We need a bare frame for a five-inch FPV racing quadcopter. Specialist dealers will sell it to club pilots who fit their own gear, about 200 a year. Dealers hate stocking spares, so keep the number of different ones down. If one corner breaks, the pilot should change just that corner at the field with a single hex key. Parts and labour should stay under 45 euros. We're a small cutting and turning workshop: there's no carbon-fibre sheet in our stock, and our printer can't run rubbery plastics.

It has to take 127 mm propellers with at least 5 mm clear of the frame, and motors with 28 mm bells and M3 screws on 16 to 19 mm circles. Each motor pulls 18 N and weighs 37 g with its propeller. Boards come on 20 and 30.5 mm square M3 patterns, weigh 50 g and want 25 mm of height. The camera is a 19 mm micro with a 14 mm lens barrel, looking up at 45 degrees. The battery is 230 g and hangs underneath on a 16 mm strap.

Keep the bare frame under 105 g, and inside 230 x 210 x 75 mm so that it fits the usual bags. Narrow is good, because gates are tight. These things hit gates: the camera end has to take 100 N from the front. They also land upside down in damp grass. Then it should lie on something cheap, not on its top screws and aerials, and whatever holds up the tail has to take a 50 N knock.

---

**What the frame has to carry**

1. **Flight load.** With motors, boards and battery, the quad weighs 94 + 4 x 37 + 50 + 230 = 522 g, or 5.1 N. Four motors pull 72 N, so thrust sizes the arms, not weight. The design case is 18 N upward at each rotor.

2. **Knocks.** The nose takes 100 N rearward and the tail support 50 N downward. Any corner can also hit a gate. The brief gives no figure for that, but it asks for a quick change, so corners are treated as spares.

**Placing the rotors**

3. **165 mm fore and aft, 145 mm across.** On a 145 mm square, a 127 mm propeller would touch the camera's fixing at the front posts. Moving the pairs apart lengthways leaves 73.9 - 63.5 - 4.65 = 5.7 mm from post centre, propeller radius and sleeve radius. A 155 mm square would also clear, but it is 10 mm wider in a gate. The frame comes to 208 x 188 mm in plan.

**A corner that can be replaced**

4. **Four separate arms.** A one-piece X is stiffer and needs fewer screws, but one broken corner scraps it, and it wastes sheet between its legs. Separate arms nest closely. One arm shape serves all four corners, two of them turned over, so the dealer stocks one spare.

5. **Arms clamped between two plates.** With a single plate, the battery strap would have to pass between it and the boards. Two plates hold each arm top and bottom, and the 4.5 mm gap between them is the strap's way through. The arm roots stop 10.5 mm from the middle, which leaves 21 mm. With 20 mm boards fitted, their screws leave 17 mm for the 16 mm strap.

6. **Three screws an arm.** Two M3 screws stand 16 mm apart on the arm's line. The third also holds a post and crosses a lobe on the arm. All come from below, so an arm draws out along its own line while the boards and top deck stay in place.

**Sheet material, and what it costs in stiffness**

7. **Phenolic laminate.** Carbon sheet isn't in stock. Aluminium is, but the arms and plates hold about 40 cm³, and at some 1.3 g/cm³ more it would add about 50 g and break the mass limit. Phenolic routes cleanly and is cheap.

8. **Arm section.** The plates grip the arm to 25.5 mm past its inner screw, and the rotor stands at 81 mm. The moment there is 18 x 55.5 = 1,000 N mm. The arm is about 9.8 x 4.5 mm at that point, which gives 31 MPa with its chamfers, about a third of phenolic's bending strength. It narrows to 8.5 mm further out, where the moment is less. The outer screw's hole leaves 8.1 mm: if the plates took no share, 18 x 65 = 1,170 N mm would put about 44 MPa there.

9. **Bending.** At 7 GPa the tip rises about 2 mm at full thrust. With 37 g on the end, the arm rings near 75 Hz, which the rotors can excite. A 6 mm arm would more than halve the bend, but four of them add 12 g or so, which takes the frame just over the mass limit. I keep 4.5 mm and accept a softer frame. If that shaking breaks an arm or upsets the flight controller, the quad can fall on someone, so a tethered run through the full throttle range must show that it stays small; otherwise the arms must be redesigned. The open tests, and the buyer's answer on how the quad may lie upside down, hold up the frame's release.

**Room for boards, camera and battery**

10. **Bay.** Four turned 6061 posts, 30 mm long, carry a short 2 mm top plate. They are 6 mm thick at the ends and 4.5 mm at the waist, which saves about 2 g over the four. Slots in the top plate take cable ties. Motor wires run along the arms under tape, and the arm's edges are chamfered 0.5 mm on both faces.

11. **Camera mount.** Ring, hood and screw ears are one nylon print. Even a 4,000 euro mould would add 20 euros to each of the first year's frames, so printing wins. Slit sleeves bored 5.9 mm grip the 6 mm front posts. The ring opens to 14.5 mm for the lens, and the ears stand 19.4 mm apart.

12. **Battery pad.** Foam 5 mm thick stands 3.35 mm proud of the 1.65 mm screw heads, so the pack doesn't rest on steel. Its holes and slots leave the arm and board screws within reach.

**Landing upside down**

13. **A soft fin in a stiff foot.** A rigid fin would snap or pass the whole blow to the deck. The printer can't run a soft plastic, so the blade is routed from 4 mm TPU sheet and stands in a printed nylon foot. Its tip is 21 mm above the top plate. The blade alone would fold and let the top screws down, so the foot rises on both sides of it into a stop, 6 mm above the plate and level with the camera ring. Upturned, the frame rests on this tip and on the camera ring, which stands 6 mm above the plate. Both lie on the centre line, so the quad also leans on a propeller or motor at one side.

**How each piece is made**

- Centre plates, top plate and arms: routed from sheet. The plates are cut from one face; the arm is turned once, because both faces need chamfers.
- Lower plate: the upper plate's basic outline without its windows, for a strong waist over the battery.
- Posts: turned from bar, tapped at both ends, tumbled and anodised black.
- Camera mount and fin foot: printed in PA12 powder, with no tooling.
- Fin blade: routed from both faces, for its bevelled edge.
- Pad: cut flat from adhesive-backed foam.
- Bought: eight stainless M3 press nuts and sixteen zinc-plated steel M3 button-head screws, all for a 2 mm key: eight of 10 mm, four of 14 and four of 8. Two cable ties for the aerials go loose in the box.

**Putting it together**

1. Press the nuts into the top of the upper plate. Screws from below then pull them tighter on to it.
2. Lay the arms under it, add the lower plate and start the eight arm screws. Square the arms, then tighten to 1 N m with removable threadlocker.
3. Stand the posts and screw them from below.
4. Push the blade into its foot from the front. Slide the camera mount on to the top plate from the front and the fin with its foot from the rear. Both stay on the loose plate.
5. Press this deck over the posts and fit the four top screws.
6. Stick on the pad.

To change an arm, take off the battery, free the motor and its wires, remove the arm's three screws and draw it out.

**Check against the brief**

- Mass under 105 g: met, estimated at 94 g.
- 230 x 210 x 75 mm: met, 208 x 188 x 66.5 mm.
- 127 mm propellers with 5 mm clear: met at rest, 5.7 mm at the camera sleeves. At full thrust the arm's end leans in about 3 degrees, or 1 mm at a propeller 20 mm up. That leaves under 5 mm, so the rotors must go about 1 mm further out. The practical limit is 132 mm; a 5.5-inch propeller would strike the sleeves.
- Motor, board and camera fixings: met. M3 slots span 16 to 19 mm circles, 3.2 mm holes stand on 20 and 30.5 mm squares, and the 45 degree mount gives the 19 mm camera 19.4 mm and its 14 mm barrel 14.5 mm.
- 25 mm for boards: met by the bare frame, with 30 mm between the plates and 25.6 mm under the fin foot's yoke. To be tested with a camera fitted: it hangs lower at the front, and a deep one can reach back over the boards.
- Strap: met, but only 0.5 mm clear each side between 20 mm board screws.
- 18 N a rotor: to be tested. The arm sees 31 to 44 MPa, but I estimate up to 50 MPa in the centre plates.
- 100 N on the nose: to be tested. Nylon is rigid here and doesn't cushion the camera.
- 50 N on the tail: to be tested. The blade alone would miss it: I expect it to fold at 10 to 15 N. The fin foot's stop then catches it. The stop stands 4.3 mm above the screw heads, more than the quad's lean on a motor takes up. At worst the 50 N lands midway between the rear posts, 29 mm apart: 50 x 29 / 4 = 360 N mm, which puts 42 MPa into a strip of top plate 13 mm wide and 2 mm thick, under half of phenolic's strength. If all of it pushes one cheek of the stop sideways, 50 x 4 = 200 N mm puts about 24 MPa into the nylon, roughly half of what it bears.
- Lying upside down: partly met. The fin and camera ring keep the top screws off the ground, but a propeller or motor is the third point of contact. Aerials depend on where the owner fits them, so two cable ties go in the box, with a card that shows the aerials' stalks tied flat on the top plate through its rear slots. The line from fin tip to camera ring passes 12 mm above the plate there. When a hard knock folds the blade, an aerial's head can still touch the ground. Two questions for the buyer: may it touch at that moment, and may a propeller or motor stay the third contact, as a second fin costs mass and money? The model has only one.
- Damp grass: met for the metal parts, not shown for the laminate, whose routed edges take up water and need a sealing coat. Nuts and posts resist it, and the screws are zinc-plated steel. Blackened ones would rust if left wet; stainless screws could seize in the stainless nuts and spoil the arm change.
- One key, one corner: met for the frame's own screws, with a 2 mm key. The motor's screws come with the motor and must come out too: M3 button heads fit the same key, cap heads need 2.5 mm. The card in the box must ask for button heads.
- Few different spares: met for the arms and posts, with one shape of each.
- 45 euros: not costed. Material, bought parts and labour must be added up before release. Stock sheet, one arm shape and no moulds serve it.

The main weak spot is a crash on an arm. At about 100 MPa the laminate breaks with some 40 to 60 N at the rotor, and a hard gate strike exceeds that. Arms are therefore consumables. The pad is also thin, just over 1 mm, outside its board-screw slots, and it covers the lower plate's four side holes. Its slots must run out through the edge, and it needs openings at those holes.

design.py (build123d, millimetres) builds the pieces and their assembly, and ends with product, the parts list, where each made piece names the folder of its shop programs. Its other words: joins: how the copies of a body hold; order: each copy with the way it comes from, and how far; show: about six seconds of the product at work; part_of: the larger machine; yearly: how many are made in a year; spec: the ratings, loads, sizes and flows of such a product; tools: tool points with their payload.

FILE: design.py
"""Five-inch FPV racing quadcopter frame, as sold: no motors, boards or camera. The nose points to -x."""
from math import cos, radians, sin, sqrt, tan

from build123d import *


# Layers, from the floor up
PAD_T = 5
ARM_T = 4.5
PLATE_T = 2  # lower, upper and top plate
POST_L = 30
LOWER_Z = PAD_T
ARM_Z = LOWER_Z + PLATE_T
UPPER_Z = ARM_Z + ARM_T
POST_Z = UPPER_Z + PLATE_T
TOP_Z = POST_Z + POST_L

# Plan of one quarter; the others are its mirror images
ROTOR_X, ROTOR_Y = 165 / 2, 145 / 2  # a diagonal of 220, for five-inch propellers of 132 mm at most, which pass the camera sleeves by 3 mm
ARM_ANGLE = 45
ARM_L = 81  # inner screw to rotor axis
SCREW_PITCH = 16
INNER_SCREW = (ROTOR_X - ARM_L * cos(radians(ARM_ANGLE)), ROTOR_Y - ARM_L * sin(radians(ARM_ANGLE)))
POST_X, POST_Y = 73.5 / 2, 29 / 2
M3_HOLE = 3.2  # ISO 273, fine


def on_frame(along, across=0):
    """A place given from the inner screw along the arm, in the frame's plan."""
    c, s = cos(radians(ARM_ANGLE)), sin(radians(ARM_ANGLE))
    return INNER_SCREW[0] + along * c - across * s, INNER_SCREW[1] + along * s + across * c


def on_arm(x, y):
    """A place of the frame's plan, along and across the arm."""
    c, s = cos(radians(ARM_ANGLE)), sin(radians(ARM_ANGLE))
    x, y = x - INNER_SCREW[0], y - INNER_SCREW[1]
    return x * c + y * s, y * c - x * s


def four(x, y):
    return [(x, y), (-x, y), (-x, -y), (x, -y)]


def both_sides(corners):
    """Corners (x, y, radius) of one side, and back along their mirror image."""
    return corners + [(x, -y, r) for x, y, r in reversed(corners) if y]


def both_ends(corners):
    return corners + [(-x, y, r) for x, y, r in reversed(corners) if x]


POSTS = four(POST_X, POST_Y)
ARM_SCREWS = four(*INNER_SCREW) + four(*on_frame(SCREW_PITCH))

# Edge between the two arms of an end, round the post: plates and arms share it. Corners are (x, y, radius).
BAY_X = 29.6
LOBE_R = 3.3
ROOT_HALF = 5.4
LOBE_X, LOBE_Y = POST_X + LOBE_R, POST_Y - LOBE_R
LOBE_FOOT = on_frame((LOBE_X - on_frame(0, -ROOT_HALF)[0]) / cos(radians(ARM_ANGLE)), -ROOT_HALF)
BAY_EDGE = [(30.5, LOBE_Y, 5), (LOBE_X, LOBE_Y, LOBE_R), (*LOBE_FOOT, 10)]

# Centre plates
TAB_L, TAB_R = 25.5, 3.5
SIDE_Y = 17.7
PLATE_CORNERS = [(BAY_X, 0, 60), *BAY_EDGE, (*on_frame(TAB_L, -ROOT_HALF), TAB_R), (*on_frame(TAB_L, ROOT_HALF), TAB_R),
                 (18.6, SIDE_Y, 20)]
END_WINDOW = [(15, 0, 2), (26.7, 9.3, 1.5), (25.8, 0, 50)]
SIDE_WINDOW = [(8.6, 4.7, 1), (3.4, 9.5, 1.5)]
SMALL_STACK, LARGE_STACK = 20, 30.5  # flight controller patterns, M3
STACK_HOLES = four(SMALL_STACK / 2, SMALL_STACK / 2) + four(LARGE_STACK / 2, LARGE_STACK / 2)
SIDE_HOLE_X, SIDE_HOLE_Y = 5, 15
SIDE_HOLES = four(SIDE_HOLE_X, SIDE_HOLE_Y)
WIDE_HOLES = [(x, y) for x, y in SIDE_HOLES if x > 0]
NUT_HOLE = 4.2  # drill for an M3 broaching nut, whose hole is 4.22 to 4.30
WIDE_HOLE, WIDE_HOLE_RIM = NUT_HOLE, 1.1
PLATE_CHAMFER = 0.2

# Arm: x runs from the inner screw to the rotor axis
ARM_CHAMFER = 0.5
WAIST, SHANK_R = (44, 4, 200), 100
MOTOR_PAD = [(-16, 5, 24), (-7.6, 12.5, 0.8), (0.5, 6.2, 10.5), (13.9, 16.3, 1.2), (16.7, 13.4, 1.2), (5.6, 0, 11)]  # from the rotor axis: flare, shoulder, side, prong, notch
ARM_HOLES = [(0, 0), (SCREW_PITCH, 0), on_arm(POST_X, POST_Y)]  # the post screw crosses the arm's lobe
SHAFT_HOLE = 6.5
MOTOR_PCD, MOTOR_SLOT_ANGLE = (16, 19), 45  # motor face of a 2207 outrunner, 4 x M3
MOTOR_SLOT_R, MOTOR_SLOT_L = sum(MOTOR_PCD) / 4, (MOTOR_PCD[1] - MOTOR_PCD[0]) / 2
ROOT_GAP = 0.15  # from the centre line to each root
ROOT_HOLE_AT, ROOT_HOLE = (22, 5.2), 4
ROOT_NOSE_R = 0.8
ROOT_END_X, ROOT_END_R = 10.5, 2  # leaves a way for the battery strap between the plates
HEEL_HALF = 4.8  # lets the board screws pass

# Top plate
NOTCH_X, NOTCH_HALF, NOTCH_R = -24, 10.5, 3  # depth of the camera notch
DETENT_SLOT = (-19.8, -18.3, 10.5)  # the short slots beside the hood
TAIL_NOTCH = [(40.3, 11.5, 1.5), (33, 8.5, 6), (30.5, 0, 15)]  # under the fin's foot
TOP_CORNERS = [(NOTCH_X, NOTCH_HALF, NOTCH_R), (-43.8, NOTCH_HALF, 0.6), (-40, 19, 7.5), (-18, 18.7, 10), (-13.3, 14.3, 6), (3, 12.7, 120),
               (16, 13, 10), (19.5, 14.7, 6), (40.3, 18.5, 3.5), *TAIL_NOTCH]
TOP_SLOT_W = 3
TOP_SLOTS = [(-19.5, -1.3, 5.3), (6.9, 14.7, 5.3), (3.4, 16.2, 0), DETENT_SLOT]  # from x, to x, y

# Post
POST_D, POST_WAIST_D = 6, 4.5
POST_END_L, POST_TAPER_L = 7.5, 1
POST_CHAMFER = 0.3
M3, M3_PITCH, M3_CORE = 3, 0.5, 2.5
POST_THREAD_L, POST_DRILL_L = 8, 9.5
DRILL_POINT = 118

# Printed pieces
PRINT_GAP = 0.3  # under the top plate and in its notch, where a print neither seats nor springs
POST_GRIP, BORE_LEAD_IN = 0.1, 0.5  # each bore is drilled this much under its post, and springs open on it
POST_BORE = POST_D - POST_GRIP
SLIT_W = 1.2  # down the back of each sleeve and collar: nylon grips by bending where TPU would stretch
GROOVE_LEAD_IN = 0.4
END_POSTS = [(0, POST_Y, -PRINT_GAP), (0, -POST_Y, -PRINT_GAP)]  # where the sleeves and collars of one end begin

# Camera mount: its origin is the middle of the lip, and z runs back along the lens
CAMERA_TILT = 45
LENS = Location((-2.5, 0, 0.8), (0, 90 + CAMERA_TILT, 0))  # from between the front posts, on the top plate's underside
RING_R, LENS_R = 10.4, 14.5 / 2  # clears the 14 mm barrel of an M12 lens
RING_CHAMFER, RING_L = 0.8, 3
BARREL_R, BARREL_L, BARREL_WALL = 12.5, 8.5, 3
HOOD_X, HOOD_R = 6.7, 13
HOOD_ROWS = [(0.5, 10.2, 10.2), (3, 12.2, 11.4), (6, 15.8, 13.2), (10, 18.8, 15.4), (16, 20, 17.8)]  # behind the lip, half width, half height
SLEEVE_D, SLEEVE_L, SLEEVE_ROUND = 9.3, 9.9, 0.6
CAMERA_W, CAMERA_L, CAMERA_CORNER = 19.4, 20, 1  # room for a 19 mm micro camera
CAMERA_SCREW_DEPTH, M2_HOLE = 12, 2.2
M2_HEAD_ROOM = 4
EAR_R, EAR_T = 3.3, 1.6
STOP_L, STOP_W, STOP_H = 4, 14, 1.5  # meets the end of the plate's notch when the sleeves lie under the screw holes
FINGER_W, FINGER_T = 3, 1.4  # a leaf spring under each side of the plate draws the hood down on it
NUB_H, NUB_PRELOAD = 0.4, 0.2  # a 45 degree nub clicks into the short slot, and is drawn into its rim: it pulls the mount to its stop

# Fin and its foot: their origin lies between the rear posts, on the top plate's underside
# The blade is routed from TPU sheet, so that it folds in a crash, and stands in a printed foot instead of being one print with it
FIN_T, FIN_RIDGE, FIN_BEVEL_ANGLE = 4, 1.4, 30
FIN_BEVEL_DEPTH = (FIN_T - FIN_RIDGE) / 2
FIN_BEVEL = FIN_BEVEL_DEPTH / tan(radians(FIN_BEVEL_ANGLE))
FIN_EDGE = [(-21.2, 7, 0), (-4.2, 18, 0), (16.9, 23.4, 0.6)]  # leading edge (x, z, radius): nose, knee, tip
FIN_BACK = [(12, 16.2, 0), (9.1, 15.5, 1), (1, 9, 10), (-2.2, 4.2, 3)]
KEEL_BACK, KEEL_FRONT, KEEL_Z, KEEL_TOP = 2, -5.5, -2.8, 0.5  # fills the tail notch between the plate and the foot's back wall
TONGUE_X, TONGUE_TIP_Z, JAW_R = -13, -1.2, 0.8  # hooks under the plate, with a ramp that leads it in
RIB_X, RIB_HALF, RIB_SQUEEZE = -9.5, 1.5, 0.3  # on the tongue, drawn into the plate: it clamps blade and foot to it
FIN_KEEL = [(KEEL_BACK, KEEL_TOP, 3), (KEEL_BACK, KEEL_Z, 1), (TONGUE_X, KEEL_Z, 0.5), (TONGUE_X, TONGUE_TIP_Z, 0.5), (RIB_X - RIB_HALF, RIB_SQUEEZE, 1),
            (RIB_X, RIB_SQUEEZE, 1), (RIB_X + RIB_HALF, -JAW_R, 1), (KEEL_FRONT, -JAW_R, JAW_R), (KEEL_FRONT, PLATE_T, JAW_R)]
FIN_TOE = (-17.2, PLATE_T, 0)
FIN_WINDOWS = [[(-12.4, 6.7, 0.8), (-9.7, 9.4, 1), (-7.4, 10, 1), (-6.7, 11.5, 1), (-1.7, 14.6, 0.8), (-0.6, 13.2, 0.8), (-3.7, 10, 3), (-6, 6.1, 2.5)],
               [(-16.4, 5.7, 0.8), (-13.2, 7.3, 0.8), (-10.7, 5.2, 0.8), (-12.2, 4.4, 0.8)]]
FOOT_CORNERS = [(-11.4, 0, 8), (-9.8, 7.3, 4), (2.6, 11.8, 0.8), (2.6, 9.6, 0.8), (-1.6, 8, 4), (-2.9, 0, 20)]
FOOT_T, FOOT_TOE_T, FOOT_SLOPE_L, FOOT_ROUND = 2.4, 0.8, 7, 0.6
FOLD_STOP_X, FOLD_STOP_L, FOLD_STOP_W, FOLD_STOP_H = -6.25, 5.5, 3, 6  # a cheek on each side of the blade catches it when it folds, level with the camera ring
FOLD_STOP_CHAMFER = 0.4
SOCKET_L, SOCKET_WALL = 8, 1.6
SOCKET_GRIP = 0.1  # the slot is this much narrower than the blade
COLLAR_D = 8.4
YOKE_RAMP_L, YOKE_RAMP_H = 2, 1
YOKE_Z = KEEL_Z - SOCKET_WALL
COLLAR_L = -PRINT_GAP - YOKE_Z
YOKE_CORNERS = [(-16, 5, 3), (-2.5, 9, 2), (-2.5, POST_Y, 0), (2.6, POST_Y, 0), *FOOT_CORNERS[3:]]  # bears under the plate when the tip is knocked

# Battery pad
PAD_CORNERS = [(25.6, 0, 12), (29, 8.2, 8), (33.6, 10.8, 3.5), (33.2, 16.5, 6), (26.5, 21.9, 5), (16, 19.9, 20), (9.5, 17.7, 20)]  # flares early, to close the slots
HEAD_ROOM = 6.5  # round the heads of the inner arm screws
STACK_SLOT_W = 6  # a slot at each corner passes the head and key of a 20 or 30.5 mm board screw

# Bought hardware
NUT_D, NUT_H, NUT_SHANK_L, NUT_CHAMFER = 5.56, 1.5, 1.5, 0.2
NUT_SHANK_D = NUT_HOLE + 0.04  # the knurl is 4.68 and cuts into the plate; it is drawn plain
HEAD_D, HEAD_H, HEAD_RIM, HEAD_FLAT_D, HEAD_DOME_R = 5.7, 1.65, 0.25, 2.6, 3.7  # ISO 7380 M3
KEY_AF, KEY_DEPTH, TIP_CHAMFER = 2, 1.1, 0.35
ARM_SCREW_L, POST_SCREW_L, TOP_SCREW_L = 10, 14, 8

UP = (Align.CENTER, Align.CENTER, Align.MIN)
DOWN = (Align.CENTER, Align.CENTER, Align.MAX)


def outline(corners):
    """A face through corners (x, y, radius)."""
    with BuildSketch() as face:
        with BuildLine():
            FilletPolyline([(x, y) for x, y, _ in corners], radius=[r for *_, r in corners], close=True)
        make_face()
    return face.sketch if face.face().normal_at().Z > 0 else Sketch([-face.face()])


def rim_edges(part, *ends):
    """The outer edges of a plate's top (-1) or bottom (0) face."""
    return [edge for end in ends for edge in part.faces().sort_by(Axis.Z)[end].outer_wire().edges()]


def arm_profile():
    tip = [(SCREW_PITCH, ROOT_HALF, SHANK_R)] + both_sides([WAIST] + [(ARM_L + x, y, r) for x, y, r in MOTOR_PAD])
    root = [(*on_arm(x, y), r) for x, y, r in [*reversed(BAY_EDGE), (BAY_X, ROOT_GAP, ROOT_NOSE_R), (ROOT_END_X, ROOT_GAP, ROOT_END_R)]]
    heel = (ROOT_END_X - on_frame(0, HEEL_HALF)[0]) / cos(radians(ARM_ANGLE))
    return outline(tip + root + [(heel, HEEL_HALF, ROOT_END_R)])


def make_arm():
    with BuildPart() as arm:
        extrude(arm_profile(), amount=ARM_T)
        chamfer(rim_edges(arm, 0, -1), ARM_CHAMFER)
        with BuildSketch():
            with Locations(ARM_HOLES):
                Circle(M3_HOLE / 2)
            with Locations(on_arm(*ROOT_HOLE_AT)):
                Circle(ROOT_HOLE / 2)
            with Locations((ARM_L, 0)):
                Circle(SHAFT_HOLE / 2)
                with PolarLocations(MOTOR_SLOT_R, 4, start_angle=MOTOR_SLOT_ANGLE):
                    SlotCenterToCenter(MOTOR_SLOT_L, M3_HOLE)
        extrude(amount=ARM_T, mode=Mode.SUBTRACT)
    return arm.part


def plate_windows():
    return outline(both_sides(END_WINDOW)), outline(both_ends(SIDE_WINDOW))


def centre_plate_profile():
    return outline(both_sides(both_ends(PLATE_CORNERS)))


def make_lower_plate():
    with BuildPart() as plate:
        extrude(centre_plate_profile(), amount=PLATE_T)  # without windows, for a strong waist over the battery
        chamfer(rim_edges(plate, -1), PLATE_CHAMFER)
        with Locations(ARM_SCREWS + POSTS + STACK_HOLES + SIDE_HOLES):
            Hole(M3_HOLE / 2)
    return plate.part


def upper_plate_profile():
    with BuildSketch() as plate:
        add(centre_plate_profile())
        with Locations(WIDE_HOLES):
            Circle(WIDE_HOLE / 2 + WIDE_HOLE_RIM)
        fillet([v for v in plate.vertices() if abs(abs(v.Y) - SIDE_Y) < 1e-6 and abs(v.X - SIDE_HOLE_X) < WIDE_HOLE], WIDE_HOLE)
        with PolarLocations(0, 2):
            add(plate_windows(), mode=Mode.SUBTRACT)
    return plate.sketch


def make_upper_plate():
    with BuildPart() as plate:
        extrude(upper_plate_profile(), amount=PLATE_T)
        chamfer(rim_edges(plate, -1), PLATE_CHAMFER)
        with Locations(POSTS + STACK_HOLES + SIDE_HOLES):
            Hole(M3_HOLE / 2)
        with Locations(WIDE_HOLES):
            Hole(WIDE_HOLE / 2)
        with Locations(ARM_SCREWS):
            Hole(NUT_HOLE / 2)
    return plate.part


def top_plate_profile():
    return outline(both_sides(TOP_CORNERS))


def make_top_plate():
    with BuildPart() as plate:
        extrude(top_plate_profile(), amount=PLATE_T)
        chamfer(rim_edges(plate, -1), PLATE_CHAMFER)
        with BuildSketch():
            for x0, x1, y in TOP_SLOTS:
                with Locations([((x0 + x1) / 2, side) for side in sorted({y, -y})]):
                    SlotCenterToCenter(x1 - x0, TOP_SLOT_W)
        extrude(amount=PLATE_T, mode=Mode.SUBTRACT)
        with Locations(POSTS):
            Hole(M3_HOLE / 2)
    return plate.part


def make_post():
    point = M3_CORE / 2 / tan(radians(DRILL_POINT / 2))
    with BuildPart() as post:
        with BuildSketch(Plane.XZ):
            with BuildLine():
                Polyline((0, POST_L / 2), (0, POST_DRILL_L + point), (M3_CORE / 2, POST_DRILL_L), (M3_CORE / 2, POST_THREAD_L),
                         (M3 / 2, POST_THREAD_L), (M3 / 2, POST_CHAMFER), (M3 / 2 + POST_CHAMFER, 0), (POST_D / 2 - POST_CHAMFER, 0), (POST_D / 2, POST_CHAMFER),
                         (POST_D / 2, POST_END_L), (POST_WAIST_D / 2, POST_END_L + POST_TAPER_L), (POST_WAIST_D / 2, POST_L / 2), close=True)
            make_face()
        revolve(axis=Axis.Z)
        mirror(about=Plane.XY.offset(POST_L / 2))
    return post.part


def post_grip(length):
    """What is cut from a sleeve or collar, from its top down: bore, lead-in and slit."""
    with BuildPart() as grip:
        Cylinder(POST_BORE / 2, length, align=DOWN)
        with Locations((0, 0, -length)):
            Cone(POST_BORE / 2 + BORE_LEAD_IN, POST_BORE / 2, BORE_LEAD_IN, align=UP)
        Box(POST_D, SLIT_W, length, align=(Align.MIN, Align.CENTER, Align.MAX))
    return grip.part


def make_camera_mount():
    deck = Plane(LENS.inverse())  # the top plate's underside, between the front posts
    screw = (LENS * Pos(0, 0, CAMERA_SCREW_DEPTH)).position
    flank = Plane(deck.origin, x_dir=deck.x_dir, z_dir=-deck.y_dir)
    sleeves = [deck.location * Pos(*place) for place in END_POSTS]
    nub_x, nub_y = DETENT_SLOT[0] + POST_X, DETENT_SLOT[2]
    nub_r, nub_h = TOP_SLOT_W / 2 + NUB_PRELOAD + PRINT_GAP, NUB_H + NUB_PRELOAD + PRINT_GAP
    with BuildPart() as mount:
        # hood, which flows from the lip down to the top plate
        for depth, width, height in HOOD_ROWS:
            with BuildSketch(Plane.XY.offset(depth)):
                Ellipse(width, height, rotation=90)
        loft()
        with BuildPart(mode=Mode.PRIVATE) as plan:
            Cylinder(HOOD_R, HOOD_R, align=UP)
            chamfer(rim_edges(plan, 0), GROOVE_LEAD_IN)
        with Locations(deck.location * Pos(HOOD_X, 0, PLATE_T)):
            add(plan.part, mode=Mode.INTERSECT)
        # barrel round the lens
        Cone(RING_R, BARREL_R, BARREL_L, align=UP)
        # sleeves, each with an ear for the camera's screw
        with BuildPart(mode=Mode.PRIVATE) as sleeve:
            Cylinder(SLEEVE_D / 2, SLEEVE_L, align=DOWN)
            fillet(rim_edges(sleeve, 0, -1), SLEEVE_ROUND)
        with Locations(sleeves):
            add(sleeve.part)
        with BuildSketch(flank.offset(CAMERA_W / 2), flank.offset(-CAMERA_W / 2 - EAR_T)):
            with Locations((0, -PRINT_GAP)):
                Rectangle(screw.X, SLEEVE_L, align=(Align.MIN, Align.MAX))
            with Locations((screw.X, screw.Z)):
                Circle(EAR_R)
        extrude(amount=EAR_T)
        # groove for the top plate, and the stop in its notch
        with BuildSketch(deck.offset(-PRINT_GAP)):
            Rectangle(2 * POST_X, 2 * POST_X)
            RectangleRounded(2 * (POST_X + NOTCH_X - PRINT_GAP), 2 * (NOTCH_HALF - PRINT_GAP), NOTCH_R, mode=Mode.SUBTRACT)
        extrude(amount=PLATE_T + PRINT_GAP, mode=Mode.SUBTRACT)
        with Locations(deck.location * Pos(POST_X + NOTCH_X, 0, PLATE_T)):
            Box(STOP_L, STOP_W, STOP_H, align=(Align.MAX, Align.CENTER, Align.MAX))
        # spring fingers with their nubs
        with BuildSketch(deck.offset(-PRINT_GAP)):
            with Locations((0, CAMERA_W / 2)):
                Rectangle(nub_x, FINGER_W, align=Align.MIN)
            with Locations((nub_x, nub_y)):
                Circle(CAMERA_W / 2 + FINGER_W - nub_y)
            mirror(about=Plane.XZ)
        extrude(amount=-FINGER_T)
        with Locations([deck.location * Pos(nub_x, side * nub_y, -PRINT_GAP) for side in (1, -1)]):
            Cone(nub_r, nub_r - nub_h, nub_h, align=UP)
        # lens bore and room for the camera's body
        with BuildSketch(Plane.XZ):
            Polygon((0, 0), (LENS_R + RING_CHAMFER, 0), (LENS_R, RING_CHAMFER), (LENS_R, RING_L), (BARREL_R - BARREL_WALL, BARREL_L), (0, BARREL_L), align=None)
        revolve(axis=Axis.Z, mode=Mode.SUBTRACT)
        with BuildSketch(Plane.XY.offset(BARREL_L)):
            RectangleRounded(CAMERA_W, CAMERA_W, CAMERA_CORNER)
        extrude(amount=CAMERA_L, mode=Mode.SUBTRACT)
        # bores for the posts and the camera's screws
        with Locations(sleeves):
            add(post_grip(SLEEVE_L), mode=Mode.SUBTRACT)
        for side in (1, -1):
            with Locations(Plane((0, side * (CAMERA_W / 2 + EAR_T + SLEEVE_D), CAMERA_SCREW_DEPTH), z_dir=(0, side, 0))):
                CounterBoreHole(M2_HOLE / 2, M2_HEAD_ROOM / 2, SLEEVE_D, depth=SLEEVE_D + 2 * EAR_T)
    return mount.part


def fin_profile():
    with BuildSketch() as blade:
        add(outline([*FIN_EDGE, *FIN_BACK, *FIN_KEEL, FIN_TOE]))
        for window in FIN_WINDOWS:
            add(outline(window), mode=Mode.SUBTRACT)
    return blade.sketch


def make_fin():
    """It lies flat, as it is cut: y is the frame's z."""
    with BuildPart() as fin:
        extrude(fin_profile(), amount=FIN_T)
        # bevels on both sides of the leading edge
        for (x0, y0, _), (x1, y1, _) in zip(FIN_EDGE, FIN_EDGE[1:]):
            along = Vector(x1 - x0, y1 - y0)
            with BuildSketch(Plane((x0, y0, FIN_T / 2), x_dir=(0, 0, -1), z_dir=along)):
                Polygon((FIN_RIDGE / 2, 0), (FIN_T / 2, -FIN_BEVEL), (FIN_T / 2, 0), align=None)
                mirror(about=Plane.YZ)
            extrude(amount=2 * along.length, both=True, mode=Mode.SUBTRACT)
    return fin.part


def make_fin_foot():
    toe, top = FOOT_CORNERS[0][0], PLATE_T + FOOT_T
    mouth, half = YOKE_CORNERS[0][0], (FIN_T - SOCKET_GRIP) / 2
    with BuildPart() as foot:
        # wings, on the top plate
        with BuildSketch(Plane.XY.offset(PLATE_T)):
            add(outline(both_sides(FOOT_CORNERS)))
        extrude(amount=FOOT_T)
        with BuildSketch(Plane.XZ):
            with BuildLine():
                TangentArc((toe + FOOT_SLOPE_L, top), (toe, PLATE_T + FOOT_TOE_T), tangent=(-1, 0))
                Polyline((toe, PLATE_T + FOOT_TOE_T), (toe, top), (toe + FOOT_SLOPE_L, top))
            make_face()
        extrude(amount=POST_Y, both=True, mode=Mode.SUBTRACT)
        upper = foot.faces().filter_by(lambda face: face.normal_at().Z > 0.5)
        fillet([edge for edge in upper.edges() if sum(edge in face.edges() for face in upper) == 1], FOOT_ROUND)
        # web, which seats in the plate's tail notch when the collars lie under the screw holes
        with BuildSketch(Plane.XY.offset(-PRINT_GAP)):
            add(outline(both_sides(FOOT_CORNERS)))
            with Locations((-POST_X, 0)):
                add(top_plate_profile(), mode=Mode.SUBTRACT)
        extrude(amount=PLATE_T + PRINT_GAP)
        # yoke under the plate, with a ramp that leads the plate in
        with BuildSketch(Plane.XY.offset(-PRINT_GAP)):
            add(outline(both_sides(YOKE_CORNERS)))
        extrude(amount=-COLLAR_L)
        with BuildSketch(Plane.XZ):
            with Locations((mouth, -PRINT_GAP)):
                Polygon((0, 0), (0, -YOKE_RAMP_H), (YOKE_RAMP_L, 0), align=None)
        extrude(amount=POST_Y, both=True, mode=Mode.SUBTRACT)
        # socket for the blade's keel: a slot with a floor and a back wall, open to the front
        with BuildSketch(Plane.XY.offset(YOKE_Z)):
            with Locations((KEEL_BACK + SOCKET_WALL, 0)):
                RectangleRounded(SOCKET_L, FIN_T + 2 * SOCKET_WALL, FOOT_ROUND, align=(Align.MAX, Align.CENTER))
        extrude(amount=KEEL_TOP - YOKE_Z)
        with BuildSketch(Plane.XY.offset(KEEL_Z)):
            Polygon((KEEL_BACK, 0), (KEEL_BACK, half), (TONGUE_X, half), (mouth, half + GROOVE_LEAD_IN), (mouth, 0), align=None)
            mirror(about=Plane.XZ)
        extrude(amount=top - KEEL_Z, mode=Mode.SUBTRACT)
        # stop for the folded blade: a cheek on each side, clear of it
        with BuildSketch(Plane.XY.offset(PLATE_T)):
            with Locations([(FOLD_STOP_X, side * (FIN_T / 2 + PRINT_GAP + FOLD_STOP_W / 2)) for side in (1, -1)]):
                RectangleRounded(FOLD_STOP_L, FOLD_STOP_W, FOOT_ROUND)
        extrude(amount=FOLD_STOP_H)
        chamfer(rim_edges(foot, -1, -2), FOLD_STOP_CHAMFER)
        # collars on the rear posts
        with Locations(END_POSTS):
            Cylinder(COLLAR_D / 2, COLLAR_L, align=DOWN)
            add(post_grip(COLLAR_L), mode=Mode.SUBTRACT)
    return foot.part


def pad_profile():
    with BuildSketch() as pad:
        add(outline(both_sides(both_ends(PAD_CORNERS))))
        with Locations(four(*INNER_SCREW)):
            Circle(HEAD_ROOM / 2, mode=Mode.SUBTRACT)
        near, far = SMALL_STACK / sqrt(2), LARGE_STACK / sqrt(2)
        with PolarLocations((near + far) / 2, 4, start_angle=45):
            SlotCenterToCenter(far - near, STACK_SLOT_W, mode=Mode.SUBTRACT)
    return pad.sketch


def make_battery_pad():
    with BuildPart() as pad:
        extrude(pad_profile(), amount=PAD_T)
    return pad.part


def make_press_nut():
    with BuildPart() as nut:
        Cylinder(NUT_D / 2, NUT_H, align=UP)
        chamfer(rim_edges(nut, -1), NUT_CHAMFER)
        Cylinder(NUT_SHANK_D / 2, NUT_SHANK_L, align=DOWN)
        chamfer(rim_edges(nut, 0), NUT_CHAMFER)
        with Locations((0, 0, NUT_H), Location((0, 0, -NUT_SHANK_L), (180, 0, 0))):
            CounterSinkHole(M3 / 2, M3 / 2 + NUT_CHAMFER, NUT_H + NUT_SHANK_L, 90)
    return nut.part


def button_screw(length):
    with BuildPart() as screw:
        with BuildSketch(Plane.XZ):
            with BuildLine():
                Polyline((HEAD_FLAT_D / 2, HEAD_H), (0, HEAD_H), (0, -length), (M3 / 2 - TIP_CHAMFER, -length), (M3 / 2, TIP_CHAMFER - length),
                         (M3 / 2, 0), (HEAD_D / 2, 0), (HEAD_D / 2, HEAD_RIM))
                RadiusArc((HEAD_FLAT_D / 2, HEAD_H), (HEAD_D / 2, HEAD_RIM), HEAD_DOME_R)
            make_face()
        revolve(axis=Axis.Z)
        with BuildSketch(Plane.XY.offset(HEAD_H)):
            RegularPolygon(KEY_AF / 2, 6, major_radius=False)
        extrude(amount=-KEY_DEPTH, mode=Mode.SUBTRACT)
    return screw.part


def make_arm_screw():
    return button_screw(ARM_SCREW_L)


def make_post_screw():
    return button_screw(POST_SCREW_L)


def make_top_screw():
    return button_screw(TOP_SCREW_L)


def arm_place(x, y):
    """One arm serves all four corners: two of them lie turned over."""
    angle = ARM_ANGLE if x > 0 else 180 - ARM_ANGLE
    place = Location((x, y, ARM_Z), (0, 0, angle if y > 0 else -angle))
    return place if x * y > 0 else place * Location((0, 0, ARM_T), (180, 0, 0))


if __name__ == "__main__":
    arm, post, nut = make_arm(), make_post(), make_press_nut()
    arm_screw, post_screw, top_screw = make_arm_screw(), make_post_screw(), make_top_screw()
    assembly = Compound(children=[
        Location((0, 0, UPPER_Z)) * make_upper_plate(),  # Upper plate-1
        Location((0, 0, LOWER_Z)) * make_lower_plate(),  # Lower plate-1
        Location((0, 0, TOP_Z)) * make_top_plate(),  # Top plate-1
        *[arm_place(x, y) * arm for x, y in four(*INNER_SCREW)],  # Arm
        *[Location((x, y, POST_Z)) * post for x, y in POSTS],  # Post
        Location((-POST_X, 0, TOP_Z)) * LENS * make_camera_mount(),  # Camera mount-1
        Location((POST_X, FIN_T / 2, TOP_Z), (90, 0, 0)) * make_fin(),  # Fin-1
        Location((POST_X, 0, TOP_Z)) * make_fin_foot(),  # Fin foot-1
        Location((0, 0, 0)) * make_battery_pad(),  # Battery pad-1
        *[Location((x, y, POST_Z)) * nut for x, y in ARM_SCREWS],  # Press nut
        *[Location((x, y, LOWER_Z), (180, 0, 0)) * arm_screw for x, y in ARM_SCREWS],  # Arm screw
        *[Location((x, y, LOWER_Z), (180, 0, 0)) * post_screw for x, y in POSTS],  # Post screw
        *[Location((x, y, TOP_Z + PLATE_T)) * top_screw for x, y in POSTS],  # Top screw
    ])


def copies(name, count):
    return [f"{name}-{n}" for n in range(1, count + 1)]


CARBON_SHEET = "3K twill carbon and epoxy sheet"
LAMINATE = "phenolic laminate"
NYLON = "PA12"
ELASTOMER = "TPU"  # black sheet, 95 Shore A
ALLOY = "aluminium 6061-T6"
PAD = "foam"  # closed cell, with an adhesive back
CARBON = "#454547 plastic"
THRUST, NOSE_KNOCK, FIN_KNOCK = 18, 100, 50  # newtons: each rotor at full throttle, the camera mount on a gate, the fin on the ground
MOTOR_KG, BOARDS_KG, BATTERY_KG = 0.037, 0.05, 0.23  # what the owner fits; a motor counts with its propeller
TIP_X, TIP_Z, _ = FIN_EDGE[-1]
ROTORS = {arm: [x, y, UPPER_Z] for arm, (x, y) in zip(copies("Arm", 4), four(ROTOR_X, ROTOR_Y))}

product = {
    "name": "Five-inch FPV racing quadcopter frame",
    "yearly": 200,
    "part_of": "FPV racing quadcopter",
    "pieces": {
        "Upper plate": {"folder": "upper_plate", "material": LAMINATE, "finish": CARBON},
        "Lower plate": {"folder": "lower_plate", "material": LAMINATE, "finish": CARBON},
        "Top plate": {"folder": "top_plate", "material": LAMINATE, "finish": CARBON},
        "Arm": {"folder": "arm", "material": LAMINATE, "finish": CARBON},
        "Post": {"folder": "post", "material": ALLOY, "finish": "black anodised"},
        "Camera mount": {"folder": "camera_mount", "material": NYLON, "finish": "#2e2c31 plastic"},
        "Fin": {"folder": "fin", "material": ELASTOMER, "finish": "#2e2c31 plastic"},
        "Fin foot": {"folder": "fin_foot", "material": NYLON, "finish": "#2e2c31 plastic"},
        "Battery pad": {"folder": "battery_pad", "material": PAD, "finish": "#ff8c14 plastic"},  # bare orange foam
        "Press nut": {"bought": "knurled broaching press nut M3, 5.56 x 1.5", "material": "stainless steel 303", "finish": "stainless steel", "grams": 0.3,
                      "threads": [{"male": False, "d": M3, "pitch": M3_PITCH, "from": [0, 0, NUT_H], "to": [0, 0, -NUT_SHANK_L]}]},
        # The screws are listed dry; each is tightened to 1 N m with removable threadlocker
        "Arm screw": {"bought": f"ISO7380 M3x{ARM_SCREW_L}", "finish": "zinc-plated steel"},
        "Post screw": {"bought": f"ISO7380 M3x{POST_SCREW_L}", "finish": "zinc-plated steel"},
        "Top screw": {"bought": f"ISO7380 M3x{TOP_SCREW_L}", "finish": "zinc-plated steel"},
    },
    # The fin is shut in: its keel between the foot's socket and the top plate's edge, its jaw round the plate.
    "joins": [*[[nut, "Upper plate-1", "press"] for nut in copies("Press nut", 8)], ["Battery pad-1", "Lower plate-1", "glue"],
              ["Camera mount-1", "Top plate-1", "snap"], ["Camera mount-1", "Post-2", "press"], ["Camera mount-1", "Post-3", "press"],
              ["Fin foot-1", "Post-1", "press"], ["Fin foot-1", "Post-4", "press"]],
    "order": [
        {"put": ["Upper plate-1"]},
        {"put": copies("Press nut", 8), "from": [0, 0, 1], "travel": 10},
        *[{"put": [arm], "from": [0, 0, -1], "travel": 15} for arm in copies("Arm", 4)],
        {"put": ["Lower plate-1"], "from": [0, 0, -1], "travel": 15},
        {"put": copies("Arm screw", 8), "from": [0, 0, -1], "travel": 20},
        {"put": copies("Post", 4), "from": [0, 0, 1], "travel": 15},
        {"put": copies("Post screw", 4), "from": [0, 0, -1], "travel": 25},
        {"group": "tail", "steps": [
            {"put": ["Fin foot-1"]},
            {"put": ["Fin-1"], "from": [-1, 0, 0], "travel": 35}]},
        {"group": "deck", "steps": [
            {"put": ["Top plate-1"]},
            {"put": ["Camera mount-1"], "from": [-1, 0, 0], "travel": 35},
            {"put": ["@tail"], "from": [1, 0, 0], "travel": 35}]},
        {"put": ["@deck"], "from": [0, 0, 1], "travel": 25},
        {"put": copies("Top screw", 4), "from": [0, 0, 1], "travel": 15},
        {"put": ["Battery pad-1"], "from": [0, 0, -1], "travel": 15},
    ],
    # The frame is sold bare: it has no joints, drives, supply rails or cables, and its work is to stand rigid.
    "show": [{"move": {}, "seconds": 6}],
    # It has no tool either: these are the places that carry the owner's equipment
    "tools": [*[{"on": arm, "at": at, "payload_kg": MOTOR_KG} for arm, at in ROTORS.items()],
              {"on": "Upper plate-1", "at": [0, 0, POST_Z], "payload_kg": BOARDS_KG},
              {"on": "Battery pad-1", "at": [0, 0, 0], "payload_kg": BATTERY_KG}],
    "spec": {
        "grams": 94,
        "size": [208, 188, 66.5],
        "mates": [*[[plate, f"holes {pitch}"] for plate in ("Upper plate-1", "Lower plate-1") for pitch in (SMALL_STACK, LARGE_STACK)],
                  *[["Arm-1", f"PCD {pcd}"] for pcd in MOTOR_PCD]],
        "loads": [*[{"on": arm, "newtons": THRUST, "way": [0, 0, 1], "at": at} for arm, at in ROTORS.items()],
                  {"on": "Camera mount-1", "newtons": NOSE_KNOCK, "way": [1, 0, 0], "at": list((Pos(-POST_X, 0, TOP_Z) * LENS * Pos(RING_R, 0, 0)).position)},
                  {"on": "Fin-1", "newtons": FIN_KNOCK, "way": [0, 0, -1], "at": [POST_X + TIP_X, 0, TOP_Z + TIP_Z]}],
    },
}
